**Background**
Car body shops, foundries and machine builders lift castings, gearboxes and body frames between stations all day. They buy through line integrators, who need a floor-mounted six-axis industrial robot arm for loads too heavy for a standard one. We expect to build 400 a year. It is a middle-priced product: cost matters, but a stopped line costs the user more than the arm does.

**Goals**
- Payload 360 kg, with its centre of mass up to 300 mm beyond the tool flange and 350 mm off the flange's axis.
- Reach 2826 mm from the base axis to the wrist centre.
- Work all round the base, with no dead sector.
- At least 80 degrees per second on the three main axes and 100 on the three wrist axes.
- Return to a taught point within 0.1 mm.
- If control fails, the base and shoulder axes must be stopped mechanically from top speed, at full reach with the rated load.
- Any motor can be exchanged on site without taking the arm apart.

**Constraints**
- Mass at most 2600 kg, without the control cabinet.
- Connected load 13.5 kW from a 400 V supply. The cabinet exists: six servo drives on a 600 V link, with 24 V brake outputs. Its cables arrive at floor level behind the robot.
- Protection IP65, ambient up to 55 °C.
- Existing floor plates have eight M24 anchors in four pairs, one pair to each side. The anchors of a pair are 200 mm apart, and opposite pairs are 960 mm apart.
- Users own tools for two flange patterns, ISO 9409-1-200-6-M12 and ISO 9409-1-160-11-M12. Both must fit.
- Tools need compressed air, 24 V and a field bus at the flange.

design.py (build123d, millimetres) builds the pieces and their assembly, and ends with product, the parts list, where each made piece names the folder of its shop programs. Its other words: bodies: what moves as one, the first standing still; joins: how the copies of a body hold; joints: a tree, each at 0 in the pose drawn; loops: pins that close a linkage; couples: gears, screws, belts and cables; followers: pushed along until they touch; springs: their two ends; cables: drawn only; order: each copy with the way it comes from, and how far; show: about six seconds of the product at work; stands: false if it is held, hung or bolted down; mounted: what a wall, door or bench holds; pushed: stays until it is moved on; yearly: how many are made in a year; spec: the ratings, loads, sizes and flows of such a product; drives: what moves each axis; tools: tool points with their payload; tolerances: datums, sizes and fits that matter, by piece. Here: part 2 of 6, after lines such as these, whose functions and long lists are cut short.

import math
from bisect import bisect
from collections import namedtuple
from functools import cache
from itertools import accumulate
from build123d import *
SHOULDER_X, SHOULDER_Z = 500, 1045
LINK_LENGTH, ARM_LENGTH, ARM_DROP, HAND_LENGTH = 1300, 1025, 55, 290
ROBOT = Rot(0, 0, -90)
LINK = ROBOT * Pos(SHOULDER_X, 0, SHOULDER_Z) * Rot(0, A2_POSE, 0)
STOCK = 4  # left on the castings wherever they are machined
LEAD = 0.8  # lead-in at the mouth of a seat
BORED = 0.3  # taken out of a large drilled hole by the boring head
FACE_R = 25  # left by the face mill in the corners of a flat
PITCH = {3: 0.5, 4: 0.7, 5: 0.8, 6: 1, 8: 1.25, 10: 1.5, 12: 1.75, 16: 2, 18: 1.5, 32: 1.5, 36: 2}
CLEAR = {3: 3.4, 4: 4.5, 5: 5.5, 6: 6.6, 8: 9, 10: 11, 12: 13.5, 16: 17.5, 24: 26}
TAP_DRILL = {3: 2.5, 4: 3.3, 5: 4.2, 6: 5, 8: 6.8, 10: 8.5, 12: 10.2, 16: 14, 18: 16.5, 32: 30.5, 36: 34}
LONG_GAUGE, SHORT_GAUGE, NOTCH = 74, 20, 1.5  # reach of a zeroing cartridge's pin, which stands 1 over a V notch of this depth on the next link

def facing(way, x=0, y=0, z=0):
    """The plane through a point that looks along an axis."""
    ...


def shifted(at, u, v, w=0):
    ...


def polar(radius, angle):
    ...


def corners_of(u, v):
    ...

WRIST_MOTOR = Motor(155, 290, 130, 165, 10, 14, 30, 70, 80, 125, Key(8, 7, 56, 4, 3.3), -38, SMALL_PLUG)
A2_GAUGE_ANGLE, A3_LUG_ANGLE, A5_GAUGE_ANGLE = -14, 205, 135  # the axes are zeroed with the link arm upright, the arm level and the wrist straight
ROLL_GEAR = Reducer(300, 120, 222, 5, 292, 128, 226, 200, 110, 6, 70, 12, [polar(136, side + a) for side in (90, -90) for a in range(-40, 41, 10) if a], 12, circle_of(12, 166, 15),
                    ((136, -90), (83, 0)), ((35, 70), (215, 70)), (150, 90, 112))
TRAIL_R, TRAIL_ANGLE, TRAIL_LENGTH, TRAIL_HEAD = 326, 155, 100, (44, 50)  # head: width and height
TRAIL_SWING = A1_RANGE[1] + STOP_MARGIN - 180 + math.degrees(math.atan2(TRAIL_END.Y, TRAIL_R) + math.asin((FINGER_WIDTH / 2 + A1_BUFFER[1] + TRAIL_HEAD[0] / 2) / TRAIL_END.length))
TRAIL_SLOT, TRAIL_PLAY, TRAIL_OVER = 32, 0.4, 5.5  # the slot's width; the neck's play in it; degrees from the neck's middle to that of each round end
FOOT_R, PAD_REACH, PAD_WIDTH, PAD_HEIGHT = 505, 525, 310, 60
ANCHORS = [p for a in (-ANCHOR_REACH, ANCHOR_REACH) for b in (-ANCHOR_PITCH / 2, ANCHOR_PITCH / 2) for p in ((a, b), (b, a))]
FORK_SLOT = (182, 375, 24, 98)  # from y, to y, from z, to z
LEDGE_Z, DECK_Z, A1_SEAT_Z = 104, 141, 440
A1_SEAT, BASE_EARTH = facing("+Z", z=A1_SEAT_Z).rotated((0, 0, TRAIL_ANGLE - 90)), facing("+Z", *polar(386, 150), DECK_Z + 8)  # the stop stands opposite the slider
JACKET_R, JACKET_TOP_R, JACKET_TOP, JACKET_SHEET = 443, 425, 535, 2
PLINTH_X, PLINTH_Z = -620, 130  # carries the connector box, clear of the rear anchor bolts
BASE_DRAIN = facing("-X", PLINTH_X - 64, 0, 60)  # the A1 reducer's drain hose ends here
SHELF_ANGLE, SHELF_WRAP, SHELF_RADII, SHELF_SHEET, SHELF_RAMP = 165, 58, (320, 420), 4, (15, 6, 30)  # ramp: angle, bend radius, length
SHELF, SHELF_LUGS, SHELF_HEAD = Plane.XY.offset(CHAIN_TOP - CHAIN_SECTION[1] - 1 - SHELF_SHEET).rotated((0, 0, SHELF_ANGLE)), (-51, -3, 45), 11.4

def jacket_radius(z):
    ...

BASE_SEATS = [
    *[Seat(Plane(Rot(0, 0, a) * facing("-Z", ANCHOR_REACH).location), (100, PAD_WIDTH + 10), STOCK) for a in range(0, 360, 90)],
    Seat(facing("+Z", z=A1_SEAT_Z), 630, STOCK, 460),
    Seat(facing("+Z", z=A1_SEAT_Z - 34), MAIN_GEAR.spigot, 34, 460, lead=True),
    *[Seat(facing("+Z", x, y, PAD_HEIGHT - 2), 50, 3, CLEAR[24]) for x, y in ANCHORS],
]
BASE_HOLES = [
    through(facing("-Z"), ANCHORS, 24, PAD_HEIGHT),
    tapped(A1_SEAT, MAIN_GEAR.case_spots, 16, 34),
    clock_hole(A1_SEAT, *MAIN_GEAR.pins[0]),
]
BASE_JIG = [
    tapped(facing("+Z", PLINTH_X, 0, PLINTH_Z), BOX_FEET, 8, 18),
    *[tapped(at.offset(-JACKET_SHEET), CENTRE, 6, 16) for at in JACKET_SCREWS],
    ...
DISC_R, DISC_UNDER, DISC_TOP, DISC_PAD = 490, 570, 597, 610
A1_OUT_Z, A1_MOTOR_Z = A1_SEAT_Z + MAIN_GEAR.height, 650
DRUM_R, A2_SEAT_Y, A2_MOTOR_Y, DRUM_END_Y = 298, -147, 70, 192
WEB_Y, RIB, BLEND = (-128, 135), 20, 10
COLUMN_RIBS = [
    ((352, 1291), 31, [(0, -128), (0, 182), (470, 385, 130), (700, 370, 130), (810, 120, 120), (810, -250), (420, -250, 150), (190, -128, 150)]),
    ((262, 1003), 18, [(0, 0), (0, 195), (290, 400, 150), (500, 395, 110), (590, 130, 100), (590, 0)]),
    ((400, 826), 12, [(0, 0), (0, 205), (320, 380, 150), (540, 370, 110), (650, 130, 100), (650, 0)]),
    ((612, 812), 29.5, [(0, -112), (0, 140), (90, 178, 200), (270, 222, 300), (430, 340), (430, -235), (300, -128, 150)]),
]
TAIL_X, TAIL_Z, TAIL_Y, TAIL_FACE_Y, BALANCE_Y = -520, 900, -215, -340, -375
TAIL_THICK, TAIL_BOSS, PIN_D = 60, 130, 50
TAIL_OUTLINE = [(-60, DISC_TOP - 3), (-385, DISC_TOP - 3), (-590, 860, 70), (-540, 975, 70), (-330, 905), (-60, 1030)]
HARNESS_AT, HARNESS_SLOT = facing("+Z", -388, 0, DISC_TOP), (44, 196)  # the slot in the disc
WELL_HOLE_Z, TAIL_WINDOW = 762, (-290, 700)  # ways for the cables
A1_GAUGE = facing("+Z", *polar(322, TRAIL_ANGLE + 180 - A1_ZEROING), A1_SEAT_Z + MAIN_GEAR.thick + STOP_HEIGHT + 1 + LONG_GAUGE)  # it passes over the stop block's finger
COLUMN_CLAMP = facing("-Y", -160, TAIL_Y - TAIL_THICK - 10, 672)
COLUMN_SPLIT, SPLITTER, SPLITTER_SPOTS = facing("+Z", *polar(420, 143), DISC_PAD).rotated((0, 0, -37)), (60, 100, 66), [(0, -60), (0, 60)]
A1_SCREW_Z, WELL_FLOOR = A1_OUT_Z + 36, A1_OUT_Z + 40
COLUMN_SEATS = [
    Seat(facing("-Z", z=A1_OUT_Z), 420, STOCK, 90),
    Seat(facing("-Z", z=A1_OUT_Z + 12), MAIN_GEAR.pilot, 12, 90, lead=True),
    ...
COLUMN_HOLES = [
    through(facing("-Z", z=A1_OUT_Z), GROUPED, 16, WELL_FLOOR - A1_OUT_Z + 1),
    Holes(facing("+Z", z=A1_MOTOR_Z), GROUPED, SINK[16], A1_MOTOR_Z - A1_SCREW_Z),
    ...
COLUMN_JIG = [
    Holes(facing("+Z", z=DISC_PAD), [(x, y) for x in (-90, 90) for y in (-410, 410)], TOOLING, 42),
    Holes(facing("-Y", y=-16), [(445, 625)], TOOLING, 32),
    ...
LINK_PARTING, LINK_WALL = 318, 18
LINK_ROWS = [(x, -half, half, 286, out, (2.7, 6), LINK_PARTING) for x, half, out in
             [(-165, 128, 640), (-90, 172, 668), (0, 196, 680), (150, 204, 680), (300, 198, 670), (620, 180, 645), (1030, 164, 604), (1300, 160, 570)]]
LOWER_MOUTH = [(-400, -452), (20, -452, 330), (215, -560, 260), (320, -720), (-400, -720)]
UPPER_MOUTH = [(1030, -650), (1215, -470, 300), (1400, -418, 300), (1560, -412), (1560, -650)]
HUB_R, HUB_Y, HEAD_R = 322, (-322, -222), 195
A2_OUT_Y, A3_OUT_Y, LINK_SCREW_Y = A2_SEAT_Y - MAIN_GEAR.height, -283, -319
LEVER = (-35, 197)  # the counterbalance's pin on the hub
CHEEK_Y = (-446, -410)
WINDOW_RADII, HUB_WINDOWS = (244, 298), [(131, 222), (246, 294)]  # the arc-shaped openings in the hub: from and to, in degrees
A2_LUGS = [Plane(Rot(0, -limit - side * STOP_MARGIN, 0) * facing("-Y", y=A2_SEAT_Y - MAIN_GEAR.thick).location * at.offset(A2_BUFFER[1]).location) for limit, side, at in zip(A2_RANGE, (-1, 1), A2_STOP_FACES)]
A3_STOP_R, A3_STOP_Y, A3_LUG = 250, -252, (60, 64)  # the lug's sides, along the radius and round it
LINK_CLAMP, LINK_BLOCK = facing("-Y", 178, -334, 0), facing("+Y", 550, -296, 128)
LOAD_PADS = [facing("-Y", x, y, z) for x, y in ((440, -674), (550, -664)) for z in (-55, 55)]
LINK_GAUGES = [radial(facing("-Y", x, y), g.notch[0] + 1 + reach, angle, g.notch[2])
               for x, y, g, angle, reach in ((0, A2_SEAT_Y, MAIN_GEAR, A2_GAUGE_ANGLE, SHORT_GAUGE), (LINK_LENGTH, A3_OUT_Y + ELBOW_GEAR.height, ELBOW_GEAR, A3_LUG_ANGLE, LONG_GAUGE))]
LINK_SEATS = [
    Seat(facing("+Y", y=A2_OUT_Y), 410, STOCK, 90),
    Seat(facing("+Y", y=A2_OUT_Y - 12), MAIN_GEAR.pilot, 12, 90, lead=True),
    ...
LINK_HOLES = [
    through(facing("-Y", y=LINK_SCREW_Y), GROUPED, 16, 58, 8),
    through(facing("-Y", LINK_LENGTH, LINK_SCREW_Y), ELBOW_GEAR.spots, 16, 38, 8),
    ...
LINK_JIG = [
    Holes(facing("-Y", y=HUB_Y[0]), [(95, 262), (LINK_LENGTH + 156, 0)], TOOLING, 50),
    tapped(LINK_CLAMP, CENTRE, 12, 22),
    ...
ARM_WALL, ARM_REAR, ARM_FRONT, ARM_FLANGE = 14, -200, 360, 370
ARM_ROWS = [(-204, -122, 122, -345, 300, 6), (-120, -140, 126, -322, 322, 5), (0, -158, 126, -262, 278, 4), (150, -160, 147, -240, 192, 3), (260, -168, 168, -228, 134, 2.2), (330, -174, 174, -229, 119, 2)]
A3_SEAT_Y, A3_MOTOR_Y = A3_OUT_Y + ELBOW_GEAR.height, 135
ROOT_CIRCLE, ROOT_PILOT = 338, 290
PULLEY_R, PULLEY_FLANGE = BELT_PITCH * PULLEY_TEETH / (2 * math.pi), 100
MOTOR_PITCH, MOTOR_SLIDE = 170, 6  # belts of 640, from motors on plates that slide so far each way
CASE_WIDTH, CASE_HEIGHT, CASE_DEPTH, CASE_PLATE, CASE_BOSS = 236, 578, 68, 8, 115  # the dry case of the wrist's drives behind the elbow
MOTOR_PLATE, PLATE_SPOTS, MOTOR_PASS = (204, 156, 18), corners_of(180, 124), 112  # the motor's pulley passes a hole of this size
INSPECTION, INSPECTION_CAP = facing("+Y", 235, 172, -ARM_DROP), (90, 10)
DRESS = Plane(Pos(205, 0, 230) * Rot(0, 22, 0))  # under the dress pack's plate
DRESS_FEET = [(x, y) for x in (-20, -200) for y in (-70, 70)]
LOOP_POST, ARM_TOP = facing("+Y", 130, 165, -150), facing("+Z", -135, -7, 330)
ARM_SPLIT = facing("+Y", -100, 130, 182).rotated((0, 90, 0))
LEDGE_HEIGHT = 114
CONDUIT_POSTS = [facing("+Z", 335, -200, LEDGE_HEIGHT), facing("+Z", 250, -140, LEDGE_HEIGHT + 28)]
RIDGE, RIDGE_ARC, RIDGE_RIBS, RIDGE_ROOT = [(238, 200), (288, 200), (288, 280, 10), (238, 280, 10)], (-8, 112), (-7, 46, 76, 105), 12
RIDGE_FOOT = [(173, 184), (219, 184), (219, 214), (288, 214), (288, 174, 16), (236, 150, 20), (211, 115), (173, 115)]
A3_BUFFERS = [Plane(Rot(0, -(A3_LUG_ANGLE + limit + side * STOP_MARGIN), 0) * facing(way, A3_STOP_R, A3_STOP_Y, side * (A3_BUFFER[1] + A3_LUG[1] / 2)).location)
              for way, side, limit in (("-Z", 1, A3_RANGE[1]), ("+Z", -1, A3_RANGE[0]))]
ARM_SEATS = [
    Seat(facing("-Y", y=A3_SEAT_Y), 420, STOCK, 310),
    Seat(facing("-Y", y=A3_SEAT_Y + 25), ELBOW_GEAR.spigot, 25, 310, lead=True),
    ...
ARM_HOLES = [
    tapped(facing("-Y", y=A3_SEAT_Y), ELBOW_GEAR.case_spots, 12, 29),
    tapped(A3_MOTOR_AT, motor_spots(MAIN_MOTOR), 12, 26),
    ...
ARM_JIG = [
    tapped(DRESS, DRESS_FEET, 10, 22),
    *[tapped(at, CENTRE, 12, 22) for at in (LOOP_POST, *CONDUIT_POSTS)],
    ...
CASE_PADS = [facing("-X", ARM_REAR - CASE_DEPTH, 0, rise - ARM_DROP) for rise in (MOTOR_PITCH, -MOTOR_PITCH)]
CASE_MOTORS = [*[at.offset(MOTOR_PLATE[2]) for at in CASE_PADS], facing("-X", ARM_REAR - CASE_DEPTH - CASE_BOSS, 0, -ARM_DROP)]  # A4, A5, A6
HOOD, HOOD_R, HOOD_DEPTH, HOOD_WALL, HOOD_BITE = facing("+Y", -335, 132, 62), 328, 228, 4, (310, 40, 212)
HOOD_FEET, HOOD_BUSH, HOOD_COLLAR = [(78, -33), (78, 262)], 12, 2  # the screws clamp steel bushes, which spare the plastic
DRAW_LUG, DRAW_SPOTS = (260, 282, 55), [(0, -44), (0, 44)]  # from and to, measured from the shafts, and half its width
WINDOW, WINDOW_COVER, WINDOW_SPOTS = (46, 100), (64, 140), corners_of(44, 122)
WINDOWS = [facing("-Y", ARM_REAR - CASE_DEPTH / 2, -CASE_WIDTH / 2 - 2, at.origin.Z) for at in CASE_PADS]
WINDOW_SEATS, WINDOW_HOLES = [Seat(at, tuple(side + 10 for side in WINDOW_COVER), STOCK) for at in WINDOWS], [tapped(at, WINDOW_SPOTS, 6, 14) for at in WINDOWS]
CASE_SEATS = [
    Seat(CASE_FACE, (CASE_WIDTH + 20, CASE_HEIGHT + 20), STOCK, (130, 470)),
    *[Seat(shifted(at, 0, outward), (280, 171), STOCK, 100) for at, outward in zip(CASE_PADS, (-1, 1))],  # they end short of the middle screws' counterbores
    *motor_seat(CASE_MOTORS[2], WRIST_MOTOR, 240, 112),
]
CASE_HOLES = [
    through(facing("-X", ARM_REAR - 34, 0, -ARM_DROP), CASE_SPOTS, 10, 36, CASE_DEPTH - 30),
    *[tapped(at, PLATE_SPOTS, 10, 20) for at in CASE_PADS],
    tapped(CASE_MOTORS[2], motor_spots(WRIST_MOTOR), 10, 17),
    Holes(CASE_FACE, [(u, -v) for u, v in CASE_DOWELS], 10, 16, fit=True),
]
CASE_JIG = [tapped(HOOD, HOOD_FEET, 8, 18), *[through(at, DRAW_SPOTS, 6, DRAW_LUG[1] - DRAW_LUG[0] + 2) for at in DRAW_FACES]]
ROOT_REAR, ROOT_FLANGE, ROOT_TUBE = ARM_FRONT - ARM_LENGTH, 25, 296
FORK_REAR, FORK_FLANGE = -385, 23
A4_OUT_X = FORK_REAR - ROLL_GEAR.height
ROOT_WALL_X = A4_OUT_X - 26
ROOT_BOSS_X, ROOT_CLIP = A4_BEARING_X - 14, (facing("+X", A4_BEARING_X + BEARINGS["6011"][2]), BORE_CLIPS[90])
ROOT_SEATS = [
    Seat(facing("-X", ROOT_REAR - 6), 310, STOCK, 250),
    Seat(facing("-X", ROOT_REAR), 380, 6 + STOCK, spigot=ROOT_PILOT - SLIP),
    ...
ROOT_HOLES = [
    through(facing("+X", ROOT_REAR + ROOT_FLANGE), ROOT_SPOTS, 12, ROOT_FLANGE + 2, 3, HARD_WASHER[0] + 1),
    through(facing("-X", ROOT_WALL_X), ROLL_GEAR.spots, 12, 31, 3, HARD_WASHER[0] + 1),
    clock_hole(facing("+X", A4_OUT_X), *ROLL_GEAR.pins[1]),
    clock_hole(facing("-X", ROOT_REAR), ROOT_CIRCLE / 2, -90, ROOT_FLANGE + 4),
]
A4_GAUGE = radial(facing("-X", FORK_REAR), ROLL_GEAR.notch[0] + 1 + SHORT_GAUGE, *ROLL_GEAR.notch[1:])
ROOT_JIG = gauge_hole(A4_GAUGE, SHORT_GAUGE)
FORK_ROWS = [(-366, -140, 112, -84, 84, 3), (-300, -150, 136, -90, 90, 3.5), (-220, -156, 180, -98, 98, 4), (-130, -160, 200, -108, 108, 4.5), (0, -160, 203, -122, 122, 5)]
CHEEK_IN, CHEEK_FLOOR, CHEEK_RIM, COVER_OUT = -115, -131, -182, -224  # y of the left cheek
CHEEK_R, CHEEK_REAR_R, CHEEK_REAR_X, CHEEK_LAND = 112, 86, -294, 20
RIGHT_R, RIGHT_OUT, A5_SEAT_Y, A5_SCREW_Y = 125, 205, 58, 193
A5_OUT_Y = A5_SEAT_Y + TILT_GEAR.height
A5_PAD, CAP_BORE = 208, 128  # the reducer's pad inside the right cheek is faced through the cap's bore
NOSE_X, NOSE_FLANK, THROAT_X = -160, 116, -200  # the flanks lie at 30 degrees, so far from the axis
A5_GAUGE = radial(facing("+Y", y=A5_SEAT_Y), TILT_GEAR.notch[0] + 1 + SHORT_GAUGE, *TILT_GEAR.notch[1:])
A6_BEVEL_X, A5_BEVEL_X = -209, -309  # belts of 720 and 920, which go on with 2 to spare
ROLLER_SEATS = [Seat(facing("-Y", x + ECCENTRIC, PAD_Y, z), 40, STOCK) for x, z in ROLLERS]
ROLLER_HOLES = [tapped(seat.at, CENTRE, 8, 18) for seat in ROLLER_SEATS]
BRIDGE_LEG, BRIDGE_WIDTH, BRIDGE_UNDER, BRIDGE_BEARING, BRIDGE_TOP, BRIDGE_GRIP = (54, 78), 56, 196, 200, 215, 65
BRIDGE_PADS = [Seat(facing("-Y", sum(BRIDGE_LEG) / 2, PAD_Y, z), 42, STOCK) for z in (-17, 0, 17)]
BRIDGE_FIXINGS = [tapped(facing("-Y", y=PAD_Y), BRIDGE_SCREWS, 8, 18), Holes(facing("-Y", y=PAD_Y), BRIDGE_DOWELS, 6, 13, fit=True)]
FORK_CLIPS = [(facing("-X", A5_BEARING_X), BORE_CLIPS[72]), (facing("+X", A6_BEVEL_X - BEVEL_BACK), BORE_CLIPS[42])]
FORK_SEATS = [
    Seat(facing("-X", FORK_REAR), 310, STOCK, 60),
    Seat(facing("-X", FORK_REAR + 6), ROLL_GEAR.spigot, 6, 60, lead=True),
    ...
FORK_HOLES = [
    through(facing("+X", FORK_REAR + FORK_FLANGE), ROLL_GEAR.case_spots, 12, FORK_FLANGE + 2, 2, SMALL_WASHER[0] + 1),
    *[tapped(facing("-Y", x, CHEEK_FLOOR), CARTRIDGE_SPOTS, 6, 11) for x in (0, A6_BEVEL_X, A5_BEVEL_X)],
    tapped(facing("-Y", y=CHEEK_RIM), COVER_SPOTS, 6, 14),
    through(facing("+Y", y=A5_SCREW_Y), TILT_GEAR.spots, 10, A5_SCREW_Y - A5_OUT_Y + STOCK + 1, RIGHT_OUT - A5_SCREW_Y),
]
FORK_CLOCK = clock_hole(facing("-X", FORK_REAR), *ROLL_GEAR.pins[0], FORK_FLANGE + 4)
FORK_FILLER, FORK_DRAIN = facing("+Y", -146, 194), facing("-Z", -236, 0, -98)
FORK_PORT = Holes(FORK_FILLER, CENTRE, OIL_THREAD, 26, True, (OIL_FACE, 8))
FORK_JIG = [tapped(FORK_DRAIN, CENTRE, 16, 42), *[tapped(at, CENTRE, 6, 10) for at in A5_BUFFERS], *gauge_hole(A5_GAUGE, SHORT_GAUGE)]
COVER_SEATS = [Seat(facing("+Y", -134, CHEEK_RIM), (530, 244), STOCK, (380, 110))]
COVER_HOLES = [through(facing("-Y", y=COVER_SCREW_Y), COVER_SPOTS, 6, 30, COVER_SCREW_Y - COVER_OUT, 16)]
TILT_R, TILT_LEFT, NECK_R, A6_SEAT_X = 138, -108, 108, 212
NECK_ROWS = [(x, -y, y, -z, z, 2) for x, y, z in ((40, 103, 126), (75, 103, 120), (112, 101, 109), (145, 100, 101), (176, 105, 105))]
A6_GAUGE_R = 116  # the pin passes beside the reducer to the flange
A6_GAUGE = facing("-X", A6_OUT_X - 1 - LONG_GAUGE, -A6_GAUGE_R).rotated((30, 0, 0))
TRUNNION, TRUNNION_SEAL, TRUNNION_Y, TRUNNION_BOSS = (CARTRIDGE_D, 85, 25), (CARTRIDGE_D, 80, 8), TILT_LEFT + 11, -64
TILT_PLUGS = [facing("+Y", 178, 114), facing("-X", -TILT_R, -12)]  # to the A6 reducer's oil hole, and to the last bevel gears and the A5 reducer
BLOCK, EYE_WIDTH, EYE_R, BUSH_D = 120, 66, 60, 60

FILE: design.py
HEAD_HEIGHT, ACCUMULATOR_RISE, TIE_SPOTS = 330, 125, corners_of(88, 88)
PISTON_LENGTH, ROD_REACH, EYE_REACH = 50, 700, 100  # the piston's back and the eye's shoulder, from the rod's pin
TAIL = ROBOT * Pos(TAIL_X, BALANCE_Y, TAIL_Z)
LEVER_PIN = LINK * Pos(LEVER[0], BALANCE_Y, LEVER[1])
SPAN = (TAIL.inverse() * LEVER_PIN).position
CYLINDER = TAIL * Rot(0, -math.degrees(math.atan2(SPAN.Z, SPAN.X)), 0)
ROD = CYLINDER * Pos(SPAN.length, 0, 0)

# ---------------------------------------------------------------- dress pack
PLATE_SHEET = 6
PLATE_OUTLINE = [(0, -215, 8), (0, 245, 20), (-130, 245, 30), (-205, 345, 30), (-272, 345, 24), (-272, 135, 20), (-480, 135, 8), (-480, -215, 8)]
SWITCH_BOX, SWITCH_BOX_AT = (200, 290, 128), (-345, -62)
VALVES_AT = [(-100, -160), (-100, 22)]
HOSE_D, CONDUIT_D, HOLDER_BALL = 72, 58, 78  # the ball lies so far from the middle of a holder's ring
SHORT_POST, LONG_POST = 54, 256
HOLDERS_AT = [(-245, 318), (-25, 214)]
CONDUIT_PITCH, CONDUIT_STEM, SINGLE_STEM, BALL_R = 84, 186, 56, 16
SWITCH_BOX_SPOTS, BOX_PORTS = corners_of(160, 250), [(x, z) for x in (-40, 0, 40) for z in (42, 78)]
BOX_WINDOW, BOX_SEAM = (facing("+Z", -8, -58, SWITCH_BOX[2] - 1), 120, 135), (18, 7)  # the seam under the lid: how far down, and how wide
VALVE_SPOTS, VALVE_BASE, PORT_HEIGHT, SILENCERS, OUTLETS, OUTLET_REACH = [(-32, 0), (32, 0)], (96, 92, 34), 17, (-28, 28), (14, -14), 8
AIR_INLET, AIR_THREAD, AIR_REACH, AIR_ARM = facing("+X", VALVE_BASE[0] / 2, 0, PORT_HEIGHT), (12, 8, 1.5), 52, 26  # thread: size, length, pitch; a fitting's stem and arms
SWITCH_BOX_SCREWS = [(SWITCH_BOX_AT[0] + u, SWITCH_BOX_AT[1] + v) for u, v in SWITCH_BOX_SPOTS]
VALVE_SCREWS = [(x + u, y + v) for x, y in VALVES_AT for u, v in VALVE_SPOTS]
PLATE_HOLES = [*[(spot, CLEAR[10]) for spot in DRESS_FEET], *[(spot, CLEAR[6]) for spot in SWITCH_BOX_SCREWS + VALVE_SCREWS], *[(spot, CLEAR[12]) for spot in HOLDERS_AT]]
END_HOLDER = (362, 100)  # from the flange's axis; back from the ring
LOOP = Plane(Pos(0, 380, 0) * Rot(0, 0, 24) * facing("+X").location)  # the plane of the hose's loop, and the line of its return spring in it
LOOP_LINE, SPRING_TURNS = [(138, 316), (250, 192), (352, 25), (378, -90), (350, -190)], 38


# ---------------------------------------------------------------- sketches and lofts
def outline(at, corners):
    """A face on a plane through corners (u, v) or (u, v, radius)."""
    points, edges, ends = [Vector(c[0], c[1]) for c in corners], [], []
    for k, (point, corner) in enumerate(zip(points, corners)):
        if len(corner) < 3:
            ends.append((point, point))
            continue
        back, on = (points[k - 1] - point).normalized(), (points[(k + 1) % len(points)] - point).normalized()
        half = math.radians(back.get_angle(on)) / 2
        ends.append((point + back * corner[2] / math.tan(half), point + on * corner[2] / math.tan(half)))
        edges.append(Edge.make_three_point_arc(ends[-1][0], point + (back + on).normalized() * corner[2] * (1 / math.sin(half) - 1), ends[-1][1]))
    edges += [Edge.make_line(a[1], b[0]) for a, b in zip(ends, ends[1:] + ends[:1]) if (a[1] - b[0]).length > 1e-6]
    return at * Face(Wire(edges))


def oblong(at, u, v, radius=0):
    return outline(at, [(*c, radius) if radius else c for c in corners_of(u, v)])


def disc(at, d, spot=(0, 0)):
    return at * Face(Wire.make_circle(d / 2, Plane((*spot, 0))))


def about(at, profile):
    """A half section (radius, height) and the plane's axis, to be revolved."""
    return outline(Plane(at.origin, x_dir=at.x_dir, z_dir=-at.y_dir), profile), Axis(at.origin, at.z_dir)


def round_solid(at, profile):
    face, axis = about(at, profile)
    return Solid.revolve(face, 360, axis)


def teardrop(at, r1, r2, far):
    """Two circles, at the origin and at u = far (negative), with their tangents."""
    a = 90 + math.degrees(math.asin((r1 - r2) / -far))
    p, q = Vector(polar(r1, a)), Vector(polar(r2, a)) + Vector(far, 0)
    low = lambda v: Vector(v.X, -v.Y)
    return at * Face(Wire([Edge.make_three_point_arc(low(p), (r1, 0), p), Edge.make_line(p, q), Edge.make_three_point_arc(q, (far - r2, 0), low(q)), Edge.make_line(low(q), low(p))]))


def section(x, y0, y1, z0, z1, n, mid, slope):
    """The outline across X at x. n: 2 an ellipse, 6 nearly square; both halves lean in from mid by slope, the draft."""
    y, half, edges = (y0 + y1) / 2, (y1 - y0) / 2, []
    for high, power in zip((z1 - mid, z0 - mid), n):
        lean = slope * abs(high)
        turns = [k * math.pi / 400 for k in range(401)]
        rise = [abs(math.sin(t)) ** (2 / power) if 0 < k < 400 else 0 for k, t in enumerate(turns)]
        fine = [Vector(x, y + (half - lean * r) * math.copysign(abs(math.cos(t)) ** (2 / power), math.cos(t)), mid + high * r) for t, r in zip(turns, rise)]
        run = [0, *accumulate((b - a).length for a, b in zip(fine, fine[1:]))]
        spots = [(bisect(run, s := run[-1] * k / 12) - 1, s) for k in range(1, 12)]
        points = [fine[0], *(fine[i] + (fine[i + 1] - fine[i]) * ((s - run[i]) / (run[i + 1] - run[i])) for i, s in spots), fine[-1]]
        ways = [Vector(0, -lean, side * high).normalized() * (run[-1] / 12) for side in (1, -1)]
        edges.append(Edge.make_spline(points, ways, parameters=list(range(13)), scale=False))
    return Wire(edges)


def even(rows, count=14):
    """Rows at even steps, on curves that pass through the given ones and never overshoot them."""
    steps = [b[0] - a[0] for a, b in zip(rows, rows[1:])]
    rates = [[(v - u) / h for u, v in zip(a, b)] for a, b, h in zip(rows, rows[1:], steps)]
    slopes = [rates[0], *([2 * p * q / (p + q) if p * q > 0 else 0 for p, q in zip(a, b)] for a, b in zip(rates, rates[1:])), rates[-1]]
    out = []
    for i in range(count):
        s, k = i * sum(steps) / (count - 1), 0
        while k < len(steps) - 1 and s > steps[k]:
            s, k = s - steps[k], k + 1
        t, h = s / steps[k], steps[k]
        out.append([(1 + 2 * t) * (1 - t) ** 2 * a + t * (1 - t) ** 2 * h * p + t * t * (3 - 2 * t) * b + t * t * (t - 1) * h * q for a, b, p, q in zip(rows[k], rows[k + 1], slopes[k], slopes[k + 1])])
    return out


def body(rows, wall=0, at=Plane.XY, mid=0, draft=1.5):
    """A smooth solid along X through rows (x, y0, y1, z0, z1, fullness[, parting]); with a wall, the room inside it."""
    flat = [(r[0], r[1] + wall, r[2] - wall, r[3] + wall, r[4] - wall, *(r[5] if isinstance(r[5], tuple) else (r[5], r[5])), r[6] if len(r) > 6 else mid) for r in rows]
    if wall:
        flat = [(flat[0][0] - 1, *flat[0][1:]), *flat[1:-1], (flat[-1][0] + 1, *flat[-1][1:])]
    return Solid.make_loft([at * section(*r[:5], r[5:7], r[7], math.tan(math.radians(draft))) for r in even(flat)])


def seat_cut(seat):
    if isinstance(seat.d, tuple):
        return Solid.extrude(oblong(seat.at, *seat.d, FACE_R if seat.cored else 0), seat.at.z_dir * (seat.height + 0.5))
    r, inner = seat.d / 2, seat.spigot / 2
    mouth = [(r, seat.height - LEAD), (r + LEAD, seat.height), (r + LEAD, seat.height + 0.5)] if seat.lead else [(r, seat.height + 0.5)]
    return round_solid(seat.at, [(inner, 0), (r, 0), *mouth, (inner, seat.height + 0.5)])


def milling(seats):
    return [seat_cut(seat) for seat in seats]


def drilled_depth(holes):
    """A tap needs two pitches of drilled hole under its tip."""
    return holes.depth + 2 * PITCH[holes.d] if holes.tap else holes.depth


def hole_cuts(holes):
    r = holes.d / 2
    profile = [(0, holes.sink[1] + 1), (holes.sink[0] / 2, holes.sink[1] + 1), (holes.sink[0] / 2, 0), (r, 0)] if holes.sink else [(0, 1), (r, 1)]
    profile += [(r, -holes.depth)]
    if holes.tap:
        profile += [(TAP_DRILL[holes.d] / 2, -holes.depth), (TAP_DRILL[holes.d] / 2, -drilled_depth(holes))]
    if holes.fit and holes.d > 25:  # a large drill leaves its cone
        profile += [(r - BORED, -holes.depth), (0, -holes.depth - (r - BORED) * math.tan(math.radians(31)))]
    else:
        profile += [(0, -drilled_depth(holes))]
    cut = round_solid(Plane.XY, profile)
    return [cut.moved(shifted(holes.at, *spot).location) for spot in holes.spots]


def drilling(*sets):
    return [cut for holes in sets for cut in hole_cuts(holes)]


def keyway(key, shaft, z0, z1):
    """The room for a key in a hub on the z axis, toward +x."""
    return Solid.make_box(shaft / 2 + key.hub, key.width, z1 - z0, Plane((0, -key.width / 2, z0)))


def key_seat(key, shaft, z):
    """The plane on which a key lies in a shaft on the z axis."""
    return Plane((shaft / 2 - key.shaft, 0, z), x_dir=(0, 0, 1), z_dir=(1, 0, 0))


def slot(at, length, width):
    return oblong(at, length, width, width / 2)


def arc_slot(at, r, swing, width):
    """A round-ended slot about a plane's origin, so many degrees to each side of its x."""
    with BuildSketch() as sketch:
        SlotArc(Edge.make_circle(r, start_angle=-swing, end_angle=swing), width)
    return at * sketch.face()


def trail_slot(width):
    """The slider's slot through the column's disc."""
    return arc_slot(Plane.XY.offset(DISC_TOP + 1).rotated((0, 0, TRAIL_ANGLE)), TRAIL_R, TRAIL_SWING + TRAIL_OVER, width)


def notch(at, length):
    """A V groove of 90 degrees along a plane's x, as a pointed cutter leaves it."""
    section = [(0, -NOTCH), (NOTCH + 1, 1), (0, 1)]
    ends = [Solid.revolve(face, 180, axis) for face, axis in (about(Plane(at.location * Pos(side * length / 2, 0, 0) * Rot(0, 0, -90 * side)), section) for side in (1, -1))]
    vee = outline(Plane(at.from_local_coords((-length / 2, 0)), x_dir=at.y_dir, z_dir=at.x_dir), [*section[:2], (-NOTCH - 1, 1)])
    return Solid.extrude(vee, at.x_dir * length).fuse(*ends)


def clip_groove(at, clip):
    return Solid.extrude(disc(at, clip.groove), at.z_dir * clip.slot)


def raised(rows, rise, patch, reach, **shape):
    """A pad that follows a lofted body's skin, within the outline of a patch."""
    return body(rows, -rise, **shape) & Solid.extrude(patch, patch.normal_at() * reach)


# ---------------------------------------------------------------- castings
@cache
def base_casting():
    with BuildPart() as base:
        top = A1_SEAT_Z + STOCK
        revolve(*about(Plane.XY, [(FOOT_R, 6), (FOOT_R - 1, 27, 8), (JACKET_R + 6, LEDGE_Z), (JACKET_R - 0.3, LEDGE_Z), (jacket_radius(DECK_Z) - 0.4, DECK_Z), (316, DECK_Z, 8), (308, top), (234, top),
                                  (236, 412), (243, 408), (244, 396), (286, 388, 20), (294, 120, 10), (414, 116, 10), (478, 22), (479, 6)]))  # skirt, deck and pedestal, inside
        pads = [shifted(Plane.XY.rotated((0, 0, angle)), PAD_REACH - 44, 0, 6) for angle in range(0, 360, 90)]
        with BuildPart() as feet:
            extrude([oblong(at, 88, PAD_WIDTH, 14) for at in pads], PAD_HEIGHT - 6, taper=1.5)
            fillet(feet.edges().group_by(Axis.Z)[-1], 5)
        extrude([oblong(shifted(at, 0, side * 102), 86, 104, 13) for at in pads for side in (1, -1)], -6 - STOCK, taper=2)
        plinth = facing("+Z", PLINTH_X + 50, 0, 6)
        extrude(oblong(plinth, 220, 124, 14), PLINTH_Z - 6, taper=1.5)
        extrude(oblong(plinth, 184, 88, 12), PLINTH_Z - 36, taper=2, mode=Mode.SUBTRACT)
        extrude(disc(BASE_DRAIN, 44), -28)
        extrude(disc(BASE_DRAIN.offset(-190), 30), -70, mode=Mode.SUBTRACT)  # the drain hose passes the skirt
        extrude(disc(BASE_EARTH, 24), -16, taper=-3)
        lug = [(300, 0), (SHELF_RADII[1] - 8, 0), (SHELF_RADII[1] - 8, -20, 6), (300, -56)]
        extrude([outline(Plane(SHELF.location * Rot(90, angle, 0)), lug) for angle in SHELF_LUGS], 9, both=True)  # under the chain's shelf
        add([round_solid(facing("+Z", *spot, PAD_HEIGHT), [(0, 0), (31, 0, 4), (36, 75), (0, 75)]) for spot in ANCHORS], mode=Mode.SUBTRACT)  # room for the anchor bolts' heads
        add(base_cores(), mode=Mode.SUBTRACT)
    return base.part


def base_cores():
    """The four mouths of the two slots for a lift truck's forks."""
    y0, y1, z0, z1 = FORK_SLOT
    return [Solid.extrude(oblong(facing("+X", x, side * (y0 + y1) / 2, (z0 + z1) / 2), y1 - y0, z1 - z0, 3), (way * 320, 0, 0)) for side in (1, -1) for x, way in ((190, 1), (-190, -1))]


def make_base():
    with BuildPart() as base:
        add(base_casting())
        add(milling(BASE_SEATS), mode=Mode.SUBTRACT)
        add(drilling(*BASE_HOLES, *BASE_JIG), mode=Mode.SUBTRACT)
    return base.part


def rib_plane(start, slope):
    return Plane((start[0], 0, start[1]), x_dir=(-math.cos(math.radians(slope)), 0, -math.sin(math.radians(slope))), z_dir=(math.sin(math.radians(slope)), 0, -math.cos(math.radians(slope))))


@cache
def column_casting():
    drum = facing("+Y", SHOULDER_X, 0, SHOULDER_Z)
    drum_end = Plane((SHOULDER_X, DRUM_END_Y, SHOULDER_Z), x_dir=(1, -0.06, 0), z_dir=(0.06, 1, 0.06))
    with BuildPart() as barrel:  # the shoulder drum, cut off at a slant, with its funnel round the motor
        face = A2_SEAT_Y - STOCK
        revolve(*about(drum, [(0, face), (DRUM_R + 3, face), (DRUM_R, 50, 700), (264, 235), (0, 235)]))
        split(bisect_by=drum_end, keep=Keep.BOTTOM)
        fillet(barrel.faces().sort_by(Axis.Y)[-1].edges(), 7)
        for angle in (-38, -128):  # round-ended swells
            revolve(*about(shifted(drum, *polar(DRUM_R - 26, angle)), [(0, face), (42, face), (42, 75, 40), (0, 75)]))
            fillet(barrel.edges(Select.NEW).filter_by(lambda edge: edge.center().Y > face + 1), 14)
    with BuildPart() as upper:
        revolve(*about(Plane.XY, [(0, DISC_TOP - 5), (278, DISC_TOP - 5), (261, DISC_TOP + 20, 30), (214, 1010), (214, 1300), (0, 1300)]))  # the well of the A1 motor
        extrude(outline(facing("-Y", y=WEB_Y[1]), [(0, DISC_TOP - 5), (250, DISC_TOP - 5), (600, 790), (500, 1100), (352, 1300), (0, 1300)]), WEB_Y[1] - WEB_Y[0] - 6)
        split(bisect_by=rib_plane(*COLUMN_RIBS[0][:2]).offset(6), keep=Keep.TOP)
        for k, (start, slope, shape) in enumerate(COLUMN_RIBS):
            with BuildPart(mode=Mode.PRIVATE) as rib:
                extrude(outline(rib_plane(start, slope), shape), RIB, dir=rib_plane(start, slope).z_dir)
                fillet([e for f in rib.faces().filter_by(rib_plane(start, slope)) for e in f.edges()], 6)
            add(rib.part)
            if k in (1, 2):
                fillet(upper.edges(Select.NEW), BLEND)
        split(bisect_by=Plane.XY.offset(DISC_TOP - 4), keep=Keep.TOP)
    with BuildPart() as column:
        revolve(*about(Plane.XY, [(0, A1_OUT_Z - STOCK), (200, A1_OUT_Z - STOCK), (215, DISC_UNDER), (432, DISC_UNDER), (433, 540), (446, 540), (447, DISC_UNDER), (DISC_R, DISC_UNDER + 2, 6), (DISC_R, DISC_TOP, 8), (0, DISC_TOP)]))
        for side in (1, -1):  # pads for the lifting pockets
            extrude(outline(Plane.XY.offset(DISC_TOP - 2), [(-300, side * 335, 10), (300, side * 335, 10), (300, side * 365, 10), (140, side * 455, 60), (-140, side * 455, 60), (-300, side * 365, 10)]), DISC_PAD - DISC_TOP + 2, dir=(0, 0, 1))
        extrude(oblong(COLUMN_SPLIT, 70, 150, 10), DISC_TOP - DISC_PAD - 2)
        add(upper.part)
        add(barrel.part)
        start, slope, shape = COLUMN_RIBS[-1]
        under = rib_plane(start, slope).offset(RIB)
        toe = under.origin + under.x_dir * (DISC_TOP - under.origin.Z) / under.x_dir.Z  # where the lowest rib meets the disc
        with BuildPart():  # the blend in that corner
            extrude(outline(facing("-Y", toe.X, 0, DISC_TOP), [(50, 0), (0, 0, BLEND), polar(50, slope), polar(50, slope + 5), (-20, -6), (50, -6)]), 350, both=True)
            extrude(outline(under.offset(-RIB), [(u, v - math.copysign(6, v), *r) for u, v, *r in shape]), 3 * RIB, dir=under.z_dir, mode=Mode.INTERSECT)
        with BuildPart() as front_rib:
            extrude(outline(facing("-Y", y=15), [(262, DISC_TOP - 9), (470, DISC_TOP - 9), (464, 660, 60), (503, 738), (262, DISC_TOP + 5)]), 30)
            fillet([e for f in front_rib.faces().filter_by(Axis.Y) for e in f.edges()], 7)
        fillet(column.edges(Select.NEW), BLEND - 2)
        extrude(disc(A1_GAUGE, 28), DISC_TOP - A1_GAUGE.origin.Z - 2, taper=-2)
        extrude(outline(facing("-Y", y=TAIL_Y), TAIL_OUTLINE), TAIL_THICK, dir=(0, -1, 0))  # tail
        boss = facing("-Y", TAIL_X, TAIL_FACE_Y + TAIL_BOSS, TAIL_Z)
        revolve(*about(boss, [(0, 0), (52, 0, 4), (56, 65), (52, TAIL_BOSS + STOCK), (0, TAIL_BOSS + STOCK)]))
        extrude(disc(boss, PIN_D - 8), TAIL_BOSS + STOCK, mode=Mode.SUBTRACT)
        extrude(disc(COLUMN_CLAMP, 50), -15)
        extrude(oblong(facing("-Y", TAIL_WINDOW[0], TAIL_Y + 1, TAIL_WINDOW[1]), 130, 110, 50), TAIL_THICK + 2, mode=Mode.SUBTRACT)  # the harness passes the tail
        extrude(slot(HARNESS_AT.offset(1).rotated((0, 0, 90)), *HARNESS_SLOT[::-1]), -38, mode=Mode.SUBTRACT)
        extrude(trail_slot(TRAIL_SLOT - 2 * STOCK), DISC_UNDER - DISC_TOP - 3, mode=Mode.SUBTRACT)
        revolve(*about(drum, [(0, face - 1), (235, face - 1), (235, face + 36), (243, face + 40), (243, face + 52), (DRUM_R - 22, face + 75, 20), (DRUM_R - 22, 20, 20), (200, 48), (130, 48), (128, 34), (80, 34), (80, A2_MOTOR_Y + STOCK),
                              (140, A2_MOTOR_Y + STOCK), (144, A2_MOTOR_Y), (178, A2_MOTOR_Y, 10), (182, 122, 10), (246, 165, 14), (250, 260), (0, 260)]), mode=Mode.SUBTRACT)
        revolve(*about(drum, [(DRUM_R - 22, -20), (DRUM_R - 24, 110, 20), (258, 140), (204, 104, 10), (202, 30), (230, -20)]), mode=Mode.SUBTRACT)  # cored behind the funnel
        revolve(*about(Plane.XY, [(0, 540), (48, 540), (48, 586), (82, 590, 10), (82, A1_MOTOR_Z + STOCK), (119, A1_MOTOR_Z + STOCK), (120, WELL_FLOOR, 6), (246, WELL_FLOOR, 12), (194, 1010), (194, 1400), (0, 1400)]), mode=Mode.SUBTRACT)
        extrude(outline(facing("-Y", y=WEB_Y[1] - RIB), [(215, DISC_TOP + 12), (262, DISC_TOP + 12), (480, 727), (400, 745), (300, 790), (215, 885), (150, 885), (150, 700)]), WEB_Y[1] - WEB_Y[0] - 2 * RIB - 6, dir=(0, -1, 0), mode=Mode.SUBTRACT)
        extrude(outline(facing("-Y", y=WEB_Y[1] + 1), [(256, 632, 14), (452, 730, 8), (385, 744, 60), (256, 764, 20)]), RIB + 2, dir=(0, -1, 0), mode=Mode.SUBTRACT)  # opening between the lower ribs
        extrude(slot(facing("-X", -170, 20, WELL_HOLE_Z), 140, 70), 100, mode=Mode.SUBTRACT)
    return column.part


def make_column():
    with BuildPart() as column:
        add(column_casting())
        add(milling(COLUMN_SEATS), mode=Mode.SUBTRACT)
        extrude(trail_slot(TRAIL_SLOT), DISC_UNDER - DISC_TOP - 3, mode=Mode.SUBTRACT)
        add(drilling(*COLUMN_HOLES[:1], *COLUMN_JIG), mode=Mode.SUBTRACT)
        add(drilling(*COLUMN_HOLES[1:]), mode=Mode.SUBTRACT)
    return column.part


def swing_axis(at, sense=1):
    """The Y axis, so directed that a face on the plane turns along the plane's normal (sense -1: against it)."""
    return Axis((0, 0, 0), (0, sense * at.origin.cross(at.z_dir).Y, 0))

@cache
def link_casting():
    hub, head, side = facing("-Y"), facing("-Y", LINK_LENGTH), Plane.XY.offset(-400)
    with BuildPart() as beam:  # the hollow D section, with a mouth at each end
        add(body(LINK_ROWS, at=hub))
        add(body(LINK_ROWS, LINK_WALL, at=hub), mode=Mode.SUBTRACT)
        for mouth, rim in ((LOWER_MOUTH, 5), (UPPER_MOUTH, 7)):
            extrude(outline(side, mouth), 800, dir=(0, 0, 1), mode=Mode.SUBTRACT)
            fillet(beam.edges(Select.NEW).filter_by(lambda edge: edge.length > 30 and LINK_ROWS[0][0] + 5 < edge.center().X < LINK_LENGTH - 5), rim)
        add(raised(LINK_ROWS, 4, oblong(facing("-Y", 368, -560), 64, 200, 4), 140, at=hub) - body(LINK_ROWS, LINK_WALL / 2, at=hub))  # pad for the name
        with BuildPart(mode=Mode.PRIVATE) as cup:  # round the elbow's screws
            revolve(*about(head, [(0, 290), (HEAD_R - 2, 290, 8), (HEAD_R, LINK_PARTING), (HEAD_R - 5, 440), (0, 440)]))
            add(body(LINK_ROWS, LINK_WALL / 2, at=hub), mode=Mode.SUBTRACT)
            extrude(outline(side, UPPER_MOUTH), 800, dir=(0, 0, 1), mode=Mode.SUBTRACT)
        add(cup.part)
        revolve(*about(Plane(head.location * Rot(0, 0, -91)), [(0, 312), (HEAD_R - 26, 312, 10), (HEAD_R - 23, 450), (0, 450)]), 182, mode=Mode.SUBTRACT)
        extrude(outline(hub.offset(200), [(-300, 0), (55, 0), (55, 300), (-300, 300)]), 400, dir=hub.z_dir, mode=Mode.SUBTRACT)  # the rod swings through here
    with BuildPart() as link:
        y0, y1 = -HUB_Y[1], -HUB_Y[0]
        revolve(*about(hub, [(46, -A2_OUT_Y - STOCK), (198, -A2_OUT_Y - STOCK), (215, 284, 10), (302, 284, 6), (305, y0), (HUB_R - 2, y0), (HUB_R, LINK_PARTING - 2), (HUB_R - 1, y1 + 2, 4), (304, y1 + 2), (302, 308), (225, 308, 10), (205, y1), (46, y1)]))
        add(beam.part)
        revolve(*about(head, [(46, -A3_OUT_Y - STOCK), (142, -A3_OUT_Y - STOCK), (146, 300), (142, y1), (46, y1)]))
        extrude(disc(head.offset(280), 92), 50, mode=Mode.SUBTRACT)
        extrude(disc(hub.offset(250), 92), 80, mode=Mode.SUBTRACT)
        extrude(outline(hub.offset(-CHEEK_Y[1]), [(LEVER[0] - 75, LEVER[1] - 62, 60), (70, LEVER[1] - 62), (190, 150), (190, 185), (LEVER[0] - 75, LEVER[1] + 100, 66)]), CHEEK_Y[1] - CHEEK_Y[0], dir=hub.z_dir)  # outer cheek of the rod's pin
        extrude(outline(hub.offset(296), [(42, 176), (42, 204), (62, 230), (188, 184), (188, 176)]), -CHEEK_Y[0] - 296, dir=hub.z_dir)  # ties the cheek to the hub
        for at in A2_LUGS:  # meet the A2 buffers
            out = 1 if at.y_dir.dot(at.origin) > 0 else -1
            revolve(outline(at, [(-22, -27 * out), (38, -27 * out), (38, 42 * out), (-22, 42 * out)]), swing_axis(at), 12)
        extrude(disc(hub.offset(275), 110, LEVER), -BALANCE_Y - EYE_WIDTH / 2 - 2 - 275)
        revolve(*about(Plane(hub.location * Rot(0, 0, HUB_WINDOWS[0][1])), [(198, 300), (310, 300), (310, y1 + 2), (198, y1 + 2)]), 340 - HUB_WINDOWS[0][1])  # the beam runs flush into the shroud
        extrude(disc(LINK_CLAMP, 40), -22)
        lug = Plane(Pos(LINK_LENGTH, 0, 0) * Rot(0, -A3_LUG_ANGLE, 0) * facing("+Y", A3_STOP_R, -300).location)
        extrude(oblong(lug, *A3_LUG, 6), 81)  # meets the A3 buffers, and carries the A3 zeroing cartridge
        extrude(body(LINK_ROWS, LINK_WALL / 2, at=hub).intersect(oblong(lug.offset(-30), 130, 190, 30)).faces(), 30, dir=(0, 1, 0))  # the wall is thicker behind it
        extrude(oblong(shifted(LINK_GAUGES[0], -14, 0), 54, 30, 6), 2 - SHORT_GAUGE)  # carries the A2 zeroing cartridge
        extrude([oblong(at, 50, 36, 8) for at in LOAD_PADS], -28)  # pads for an extra load
        extrude(oblong(LINK_BLOCK, 60, 32, 6), 34, taper=4)  # a block on the inner face
        groups = [Plane(hub.location * Rot(0, 0, angle) * Pos(148, 0, y1 + 0.5) * Rot(0, 0, 90)) for angle in (60, 180, 300)]
        extrude([slot(at.offset(-2), 158, 92) for at in groups], 9, taper=15)  # a rim round each group of screws, and a window to it
        extrude([slot(at, 132, 66) for at in groups], 220, mode=Mode.SUBTRACT)
        with BuildSketch(hub.offset(270)) as arcs:
            for first, last in HUB_WINDOWS:
                add(Face.revolve(Edge.make_line(*[polar(r, first) for r in WINDOW_RADII]), last - first, Axis.Z))
            fillet(arcs.vertices(), 12)
        extrude(amount=y1 + 3 - 270, mode=Mode.SUBTRACT)
        extrude(disc(hub.offset(270), 50, (700, 0)), 50, mode=Mode.SUBTRACT)  # core vent
    return link.part


def make_link():
    with BuildPart() as link:
        add(link_casting())
        add(milling(LINK_SEATS), mode=Mode.SUBTRACT)
        add(drilling(*LINK_HOLES, *LINK_JIG), mode=Mode.SUBTRACT)
    return link.part


def round_elbow(angle):
    """The plane on the elbow's axis that looks toward the link arm, turned so far up from the arm's line."""
    return Plane(facing("-Y").location * Rot(0, 0, angle))


@cache
def arm_casting():
    along, elbow = facing("+X", z=-ARM_DROP), facing("+Y")
    with BuildPart() as room:
        add(body(ARM_ROWS, ARM_WALL, mid=-ARM_DROP, draft=0))
        split(bisect_by=Plane.YZ.offset(ARM_REAR + 28), keep=Keep.TOP)
        for at, reach, width in ((ARM_TOP, 62, 130), (ARM_SPLIT, 50, 64)):  # through a gusset the rear wall feeds each pad beside it
            corner = Plane((ARM_REAR + 24, at.origin.Y, at.origin.Z), x_dir=(1, 0, 0), z_dir=Vector(1, 0, 0).cross(at.z_dir))
            extrude(outline(corner, [(0, -reach), (reach, 0), (0, 0)]), width / 2, both=True, mode=Mode.SUBTRACT)
        split(bisect_by=Plane.YZ.offset(ARM_FRONT - 42), keep=Keep.BOTTOM)
        extrude(disc(elbow.offset(A3_SEAT_Y + 42), 404), -40, mode=Mode.SUBTRACT)
        revolve(*about(elbow, [(0, A3_MOTOR_Y - 34), (122, A3_MOTOR_Y - 34), (126, A3_MOTOR_Y - 18), (170, A3_MOTOR_Y - 6), (170, 200), (0, 200)]), mode=Mode.SUBTRACT)
    with BuildPart() as arm:
        add(body(ARM_ROWS, mid=-ARM_DROP, draft=0))
        revolve(*about(along, [(0, ARM_FRONT - 48), (ARM_FLANGE / 2 - 8, ARM_FRONT - 48), (ARM_FLANGE / 2, ARM_FRONT - 36), (ARM_FLANGE / 2, ARM_FRONT + STOCK), (0, ARM_FRONT + STOCK)]))
        revolve(*about(elbow, [(0, A3_SEAT_Y - STOCK), (205, A3_SEAT_Y - STOCK), (205, -140, 40), (168, -60), (0, -60)]))
        revolve(*about(elbow, [(0, 60), (146, 60), (138, A3_MOTOR_Y + STOCK), (0, A3_MOTOR_Y + STOCK)]))
        extrude([disc(DRESS, 36, spot) for spot in DRESS_FEET], -90, taper=-4)
        extrude(oblong(ARM_TOP, 96, 130, 14), -30, taper=-8)  # the flat on top
        extrude(disc(LOOP_POST, 46), -95, taper=-3)
        extrude(outline(Plane.XY.offset(LEDGE_HEIGHT), [(220, -222, 10), (356, -222, 16), (356, -60), (220, -60)]), 34, dir=(0, 0, -1))  # shelf for the conduits
        extrude(disc(CONDUIT_POSTS[1], 36), LEDGE_HEIGHT - CONDUIT_POSTS[1].origin.Z - 2, taper=-4)
        first, last = RIDGE_ARC
        with BuildPart() as ridge:
            revolve(*about(round_elbow(first), RIDGE), last - first)
            for at in A3_BUFFERS:
                split(bisect_by=at, keep=Keep.BOTTOM)
        revolve(*about(round_elbow(first), RIDGE_FOOT), last - first)
        for angle in RIDGE_RIBS:
            revolve(*about(round_elbow(angle), [(174, 183), (286, 183), (286, 168, 8), (223, 92), (174, 92)]), 6)
        for at in A3_BUFFERS:  # a blend at the root of each end
            root = Plane((at.origin.X, -RIDGE_FOOT[2][1], at.origin.Z), x_dir=at.z_dir, z_dir=at.z_dir.cross(Vector(0, -1, 0)))
            extrude(outline(root, [(-8, -2), (RIDGE_ROOT + 2, -2), (-8, RIDGE_ROOT + 8)]), 24, both=True)
        extrude(oblong(ARM_SPLIT, 64, 144, 8), -40)
        extrude(disc(INSPECTION, INSPECTION_CAP[0] + 24), -42)
        add(room.part, mode=Mode.SUBTRACT)
        revolve(*about(along, [(0, ARM_REAR - 6), (39, ARM_REAR - 6), (39, -160), (0, -160)]), mode=Mode.SUBTRACT)
        extrude(disc(along.offset(300), ROOT_PILOT - 10), 70, mode=Mode.SUBTRACT)
        revolve(*about(elbow, [(0, A3_SEAT_Y - 6), (160, A3_SEAT_Y - 6), (160, A3_SEAT_Y + 22), (168, A3_SEAT_Y + 24), (168, -104), (120, -60), (0, -60)]), mode=Mode.SUBTRACT)
        extrude(disc(elbow.offset(80), 160), 70, mode=Mode.SUBTRACT)
        extrude(disc(INSPECTION, INSPECTION_CAP[0] - 14), -60, mode=Mode.SUBTRACT)
    return arm.part


def make_arm():
    with BuildPart() as arm:
        add(arm_casting())
        add(milling(ARM_SEATS), mode=Mode.SUBTRACT)
        add(drilling(*ARM_HOLES, *ARM_JIG), mode=Mode.SUBTRACT)
    return arm.part


@cache
def gear_case_casting():
    back = facing("-X", ARM_REAR, 0, -ARM_DROP)
    with BuildPart() as case:
        extrude(oblong(back.offset(-STOCK), CASE_WIDTH, CASE_HEIGHT, 70), 36 + STOCK, taper=1.5)
        extrude(oblong(back.offset(30), MOTOR_PLATE[0] + 10, CASE_HEIGHT - 66, 24), CASE_DEPTH - 30 + STOCK, taper=1.5)
        extrude(oblong(back.offset(CASE_DEPTH), 162, 162, 14), CASE_BOSS + STOCK, taper=1.5)
        extrude([disc(HOOD, 26, spot) for spot in HOOD_FEET], -50)
        near, far, half = DRAW_LUG
        lug = [(-30, near - 10), (STOCK - CASE_DEPTH, near - 10), (STOCK - CASE_DEPTH, near), (-CASE_DEPTH - 20, near, 3), (-CASE_DEPTH - 20, far, 3), (-30, far)]
        extrude([outline(facing(way, ARM_REAR, 0, -ARM_DROP), lug) for way in ("+Y", "-Y")], half, both=True)
        extrude([oblong(at.offset(STOCK), *WINDOW_COVER, 8) for at in WINDOWS], -30)
        extrude([oblong(at.offset(STOCK), *WINDOW, 12) for at in WINDOWS], -80, mode=Mode.SUBTRACT)
        extrude(slot(back.offset(-STOCK - 1).rotated((90, 0, 0)), 2 * MOTOR_PITCH + 150, 150), CASE_DEPTH - CASE_PLATE + STOCK + 1, dir=(-1, 0, 0), mode=Mode.SUBTRACT)
        extrude(oblong(back.offset(CASE_DEPTH - CASE_PLATE - 1), 132, 132, 16), CASE_BOSS - 14, mode=Mode.SUBTRACT)
        extrude([disc(at.offset(STOCK + 1), MOTOR_PASS + 3 * MOTOR_SLIDE) for at in CASE_PADS], -CASE_PLATE - 10, mode=Mode.SUBTRACT)
        extrude(disc(CASE_MOTORS[2].offset(STOCK + 1), WRIST_MOTOR.pilot - 14), -40, mode=Mode.SUBTRACT)
    return case.part


def make_gear_case():
    with BuildPart() as case:
        add(gear_case_casting())
        add(milling(CASE_SEATS + WINDOW_SEATS), mode=Mode.SUBTRACT)
        add(drilling(*CASE_HOLES, *WINDOW_HOLES, *CASE_JIG), mode=Mode.SUBTRACT)
    return case.part


@cache
def wrist_root_casting():
    r, flange = ROOT_TUBE / 2, ROOT_REAR + ROOT_FLANGE + 2
    with BuildPart() as root:
        revolve(*about(facing("+X"), [(132, ROOT_REAR - 6 - STOCK), (ROOT_PILOT / 2 + STOCK, ROOT_REAR - 6 - STOCK), (ROOT_PILOT / 2 + STOCK + 1, ROOT_REAR - STOCK), (ARM_FLANGE / 2, ROOT_REAR - STOCK), (ARM_FLANGE / 2, flange, 2.5), (r - 2, flange, 6),
                                      (r, -560), (r + 3, -556), (r + 3, A4_OUT_X - 8), (r - 2, A4_OUT_X - 1), (106, A4_OUT_X - 1), (104, A4_OUT_X + STOCK), (33, A4_OUT_X + STOCK), (33, ROOT_BOSS_X), (55, ROOT_BOSS_X, 4), (57, ROOT_WALL_X - 2, 4), (132, ROOT_WALL_X - 2, 12)]))
        x, _, z = A4_GAUGE.origin  # the zeroing cartridge's lug reaches over the reducer
        extrude(outline(facing("-Y"), [(x - 60, 4 - r), (x - 36, z, 12), (x + 11, z, 3), (x + 11, z + SHORT_GAUGE - 2), (A4_OUT_X - 2, z + SHORT_GAUGE - 2), (A4_OUT_X - 2, 4 - r)]), 12, both=True)
        for angle in (0, 180):  # gussets
            extrude(outline(Plane(Rot(angle, 0, 0)), [(flange - 2, r - 6), (flange - 2, r + 28), (flange + 14, r + 28, 20), (flange + 110, r - 6)]), 6, both=True, taper=8)
    return root.part


def make_wrist_root():
    with BuildPart() as root:
        add(wrist_root_casting())
        add(milling(ROOT_SEATS), mode=Mode.SUBTRACT)
        add(clip_groove(*ROOT_CLIP), mode=Mode.SUBTRACT)
        add(drilling(*ROOT_HOLES, *ROOT_JIG), mode=Mode.SUBTRACT)
    return root.part


@cache
def fork_casting():
    left, right, flange, inner = facing("-Y"), facing("+Y"), FORK_REAR + FORK_FLANGE + 2, A5_OUT_Y + 2
    with BuildPart() as room:  # cored out toward the right cheek
        add(body(FORK_ROWS, 20, draft=0))
        extrude(outline(Plane.XY, [(-342, 50, 12), (THROAT_X - 22, 50, 6), (THROAT_X - 22, A5_OUT_Y + 16, 86), (-60, A5_OUT_Y + 16), (-60, 220), (-342, 220)]), 100, both=True, mode=Mode.INTERSECT)
        extrude(disc(right, 2 * RIGHT_R - 26), 220, mode=Mode.SUBTRACT)
    with BuildPart() as fork:
        add([body(FORK_ROWS, draft=0), raised(FORK_ROWS, 6, oblong(facing("+Y", -322, 70), 14, 124, 6), 80, draft=0)])  # with a rib across its right side
        add(raised(FORK_ROWS, 3, oblong(facing("+Z", -290, 0, 60), 64, 120, 8), 60, draft=0))  # pad for the type's number
        extrude(outline(Plane.XY, [(10, CHEEK_IN), (THROAT_X, CHEEK_IN, 40), (THROAT_X, inner, 70), (10, inner)]), 130, both=True, mode=Mode.SUBTRACT)
        nose = [(THROAT_X - 30, 90), *[(x, (-x * math.cos(math.radians(30)) - NOSE_FLANK) * 2) for x in (THROAT_X + 12, NOSE_X)]]
        extrude(outline(left.offset(-70), nose + [(x, -z) for x, z in nose[::-1]]), 70 - CHEEK_IN + 6, dir=left.z_dir)
        revolve(*about(facing("+X"), [(0, FORK_REAR - STOCK), (ROLL_GEAR.flange / 2, FORK_REAR - STOCK), (ROLL_GEAR.flange / 2, flange, 3), (0, flange)]))
        extrude(disc(FORK_DRAIN, 40), -24)
        extrude(oblong(shifted(A5_GAUGE, -10, 0), 44, 26, 5), 2 - SHORT_GAUGE)
        with BuildPart() as cheek:
            extrude(teardrop(left.offset(-CHEEK_IN), CHEEK_R, CHEEK_REAR_R, CHEEK_REAR_X), CHEEK_IN - CHEEK_RIM + STOCK)
            fillet(cheek.faces().sort_by(Axis.Y)[-1].edges(), 8)
        revolve(*about(right, [(0, A5_OUT_Y - STOCK), (A5_PAD / 2 - 1, A5_OUT_Y - STOCK), (A5_PAD / 2, inner), (RIGHT_R, inner, 3), (RIGHT_R - 2, RIGHT_OUT, 12), (0, RIGHT_OUT)]))
        extrude(teardrop(left.offset(-CHEEK_FLOOR + STOCK), CHEEK_R - CHEEK_LAND, CHEEK_REAR_R - CHEEK_LAND, CHEEK_REAR_X), 60, mode=Mode.SUBTRACT)  # room for the belts
        extrude([disc(seat.at.offset(STOCK), seat.d - 6) for seat in ROLLER_SEATS + BRIDGE_PADS], -14)
        for x0, x1, nose in ((-350, -273, 0), (-251, -174, 18)):  # the two bevel gear chambers
            extrude(outline(left.offset(-55), [(x0, -62, 12), (x1 - nose - 1, -62, 8), (x1, -40), (x1, 40), (x1 - nose - 1, 62, 8), (x0, 62, 12)]), 155, dir=left.z_dir, mode=Mode.SUBTRACT)
        add(room.part, mode=Mode.SUBTRACT)
        extrude([disc(left.offset(90), 62, (x, 0)) for x in (0, A6_BEVEL_X, A5_BEVEL_X)], 50, mode=Mode.SUBTRACT)
        extrude(disc(right.offset(120), CAP_BORE - 2 * STOCK), 90, mode=Mode.SUBTRACT)
        revolve(*about(right, [(72, RIGHT_OUT + 1), (74, A5_SCREW_Y + 2, 3), (106, A5_SCREW_Y + 2, 3), (108, RIGHT_OUT + 1)]), mode=Mode.SUBTRACT)  # the ring in which the screws lie
        revolve(*about(facing("+X"), [(0, FORK_REAR - 6), (31, FORK_REAR - 6), (31, -340), (17, -340), (17, -200), (31, -200), (31, NOSE_X + 2), (0, NOSE_X + 2)]), mode=Mode.SUBTRACT)
    return fork.part


def make_fork():
    with BuildPart() as fork:
        add(fork_casting())
        add(milling(FORK_SEATS + ROLLER_SEATS + BRIDGE_PADS), mode=Mode.SUBTRACT)
        add([clip_groove(*groove) for groove in FORK_CLIPS], mode=Mode.SUBTRACT)
        add(drilling(*FORK_HOLES, FORK_CLOCK, FORK_PORT, *ROLLER_HOLES, *BRIDGE_FIXINGS, *FORK_JIG), mode=Mode.SUBTRACT)
    return fork.part


def belt_room():
    with BuildPart() as room:
        extrude(teardrop(facing("-Y", y=CHEEK_RIM + STOCK), CHEEK_R - CHEEK_LAND, CHEEK_REAR_R - CHEEK_LAND, CHEEK_REAR_X), STOCK + BRIDGE_TOP + 3 + CHEEK_RIM, taper=4)
        fillet(room.faces().sort_by(Axis.Y)[0].edges(), 8)
        extrude(disc(facing("-Y", A5_BEVEL_X, CHEEK_RIM + STOCK), PULLEY_FLANGE + 8), STOCK + 18, taper=3)  # round the rear pulley
    return room.part


@cache
def belt_cover_casting():
    rim = facing("-Y", y=CHEEK_RIM + STOCK)
    with BuildPart() as cover:
        extrude(teardrop(rim, CHEEK_R, CHEEK_REAR_R, CHEEK_REAR_X), CHEEK_RIM + STOCK - COVER_OUT, taper=2)
        fillet(cover.faces().sort_by(Axis.Y)[0].edges(), 32)
        extrude(oblong(facing("-Y", -130, COVER_OUT), 190, 95, 5), 2, taper=10)  # pad for the name
        add(belt_room(), mode=Mode.SUBTRACT)
    return cover.part


def make_belt_cover():
    with BuildPart() as cover:
        add(belt_cover_casting())
        add(milling(COVER_SEATS), mode=Mode.SUBTRACT)
        add(drilling(*COVER_HOLES), mode=Mode.SUBTRACT)
    return cover.part


@cache
def tilt_housing_casting():
    across, neck = facing("+Y"), facing("+X")
    with BuildPart() as chamber:  # round the bevel gear's cartridge
        revolve(*about(neck, [(48, 58), (84, 58), (84, 128, 10), (62, 128, 6), (48, 112, 6)]))
        split(bisect_by=across.offset(30), keep=Keep.BOTTOM)
    with BuildPart() as tilt:
        revolve(*about(across.rotated((0, 180, 0)), [(0, TILT_LEFT), (104, TILT_LEFT, 22), (TILT_R, -47, 110), (TILT_R, 140), (0, 140)]))
        add(body(NECK_ROWS, draft=0))
        fillet(tilt.edges(Select.NEW), 25)
        revolve(*about(neck, [(0, 150), (98, 150), (NECK_R, 176, 30), (NECK_R, A6_SEAT_X + STOCK), (0, A6_SEAT_X + STOCK)]))
        extrude(disc(across.offset(A5_SEAT_Y + STOCK), 2 * TILT_R + 1), 90, mode=Mode.SUBTRACT)
        extrude(disc(across.offset(NECK_R - 6), 2 * TILT_R + 36), 44, mode=Mode.SUBTRACT)  # the blend ends in a land beside the fork's cheek
        extrude(oblong(shifted(TILT_PLUGS[0], 8, 0), 52, 44, 6), -24)  # bosses of the oil plugs
        extrude(disc(TILT_PLUGS[1].offset(5), 38), -24, taper=-8)
        extrude(oblong(facing("-X", A6_GAUGE.origin.X, 3 - A6_GAUGE_R), 26, 44, 6), A6_GAUGE.origin.X - A6_SEAT_X)
        revolve(*about(across, [(0, TILT_LEFT - 1), (33, TILT_LEFT - 1), (33, TRUNNION_BOSS), (55, TRUNNION_BOSS, 3), (57, -82, 4), (78, -82, 14), (92, -40, 30), (92, 70), (0, 70)]), mode=Mode.SUBTRACT)  # inside
        revolve(*about(neck, [(0, 60), (31, 60), (31, 135), (46, 135), (46, 148), (83, 148, 8), (83, 220), (0, 220)]), mode=Mode.SUBTRACT)
        add(chamber.part, mode=Mode.SUBTRACT)
        revolve(*about(Plane(across.location * Rot(0, 0, 58)), [(80, -60), (112, -48, 20), (120, 26, 10), (80, 30)]), 244, mode=Mode.SUBTRACT)
    return tilt.part
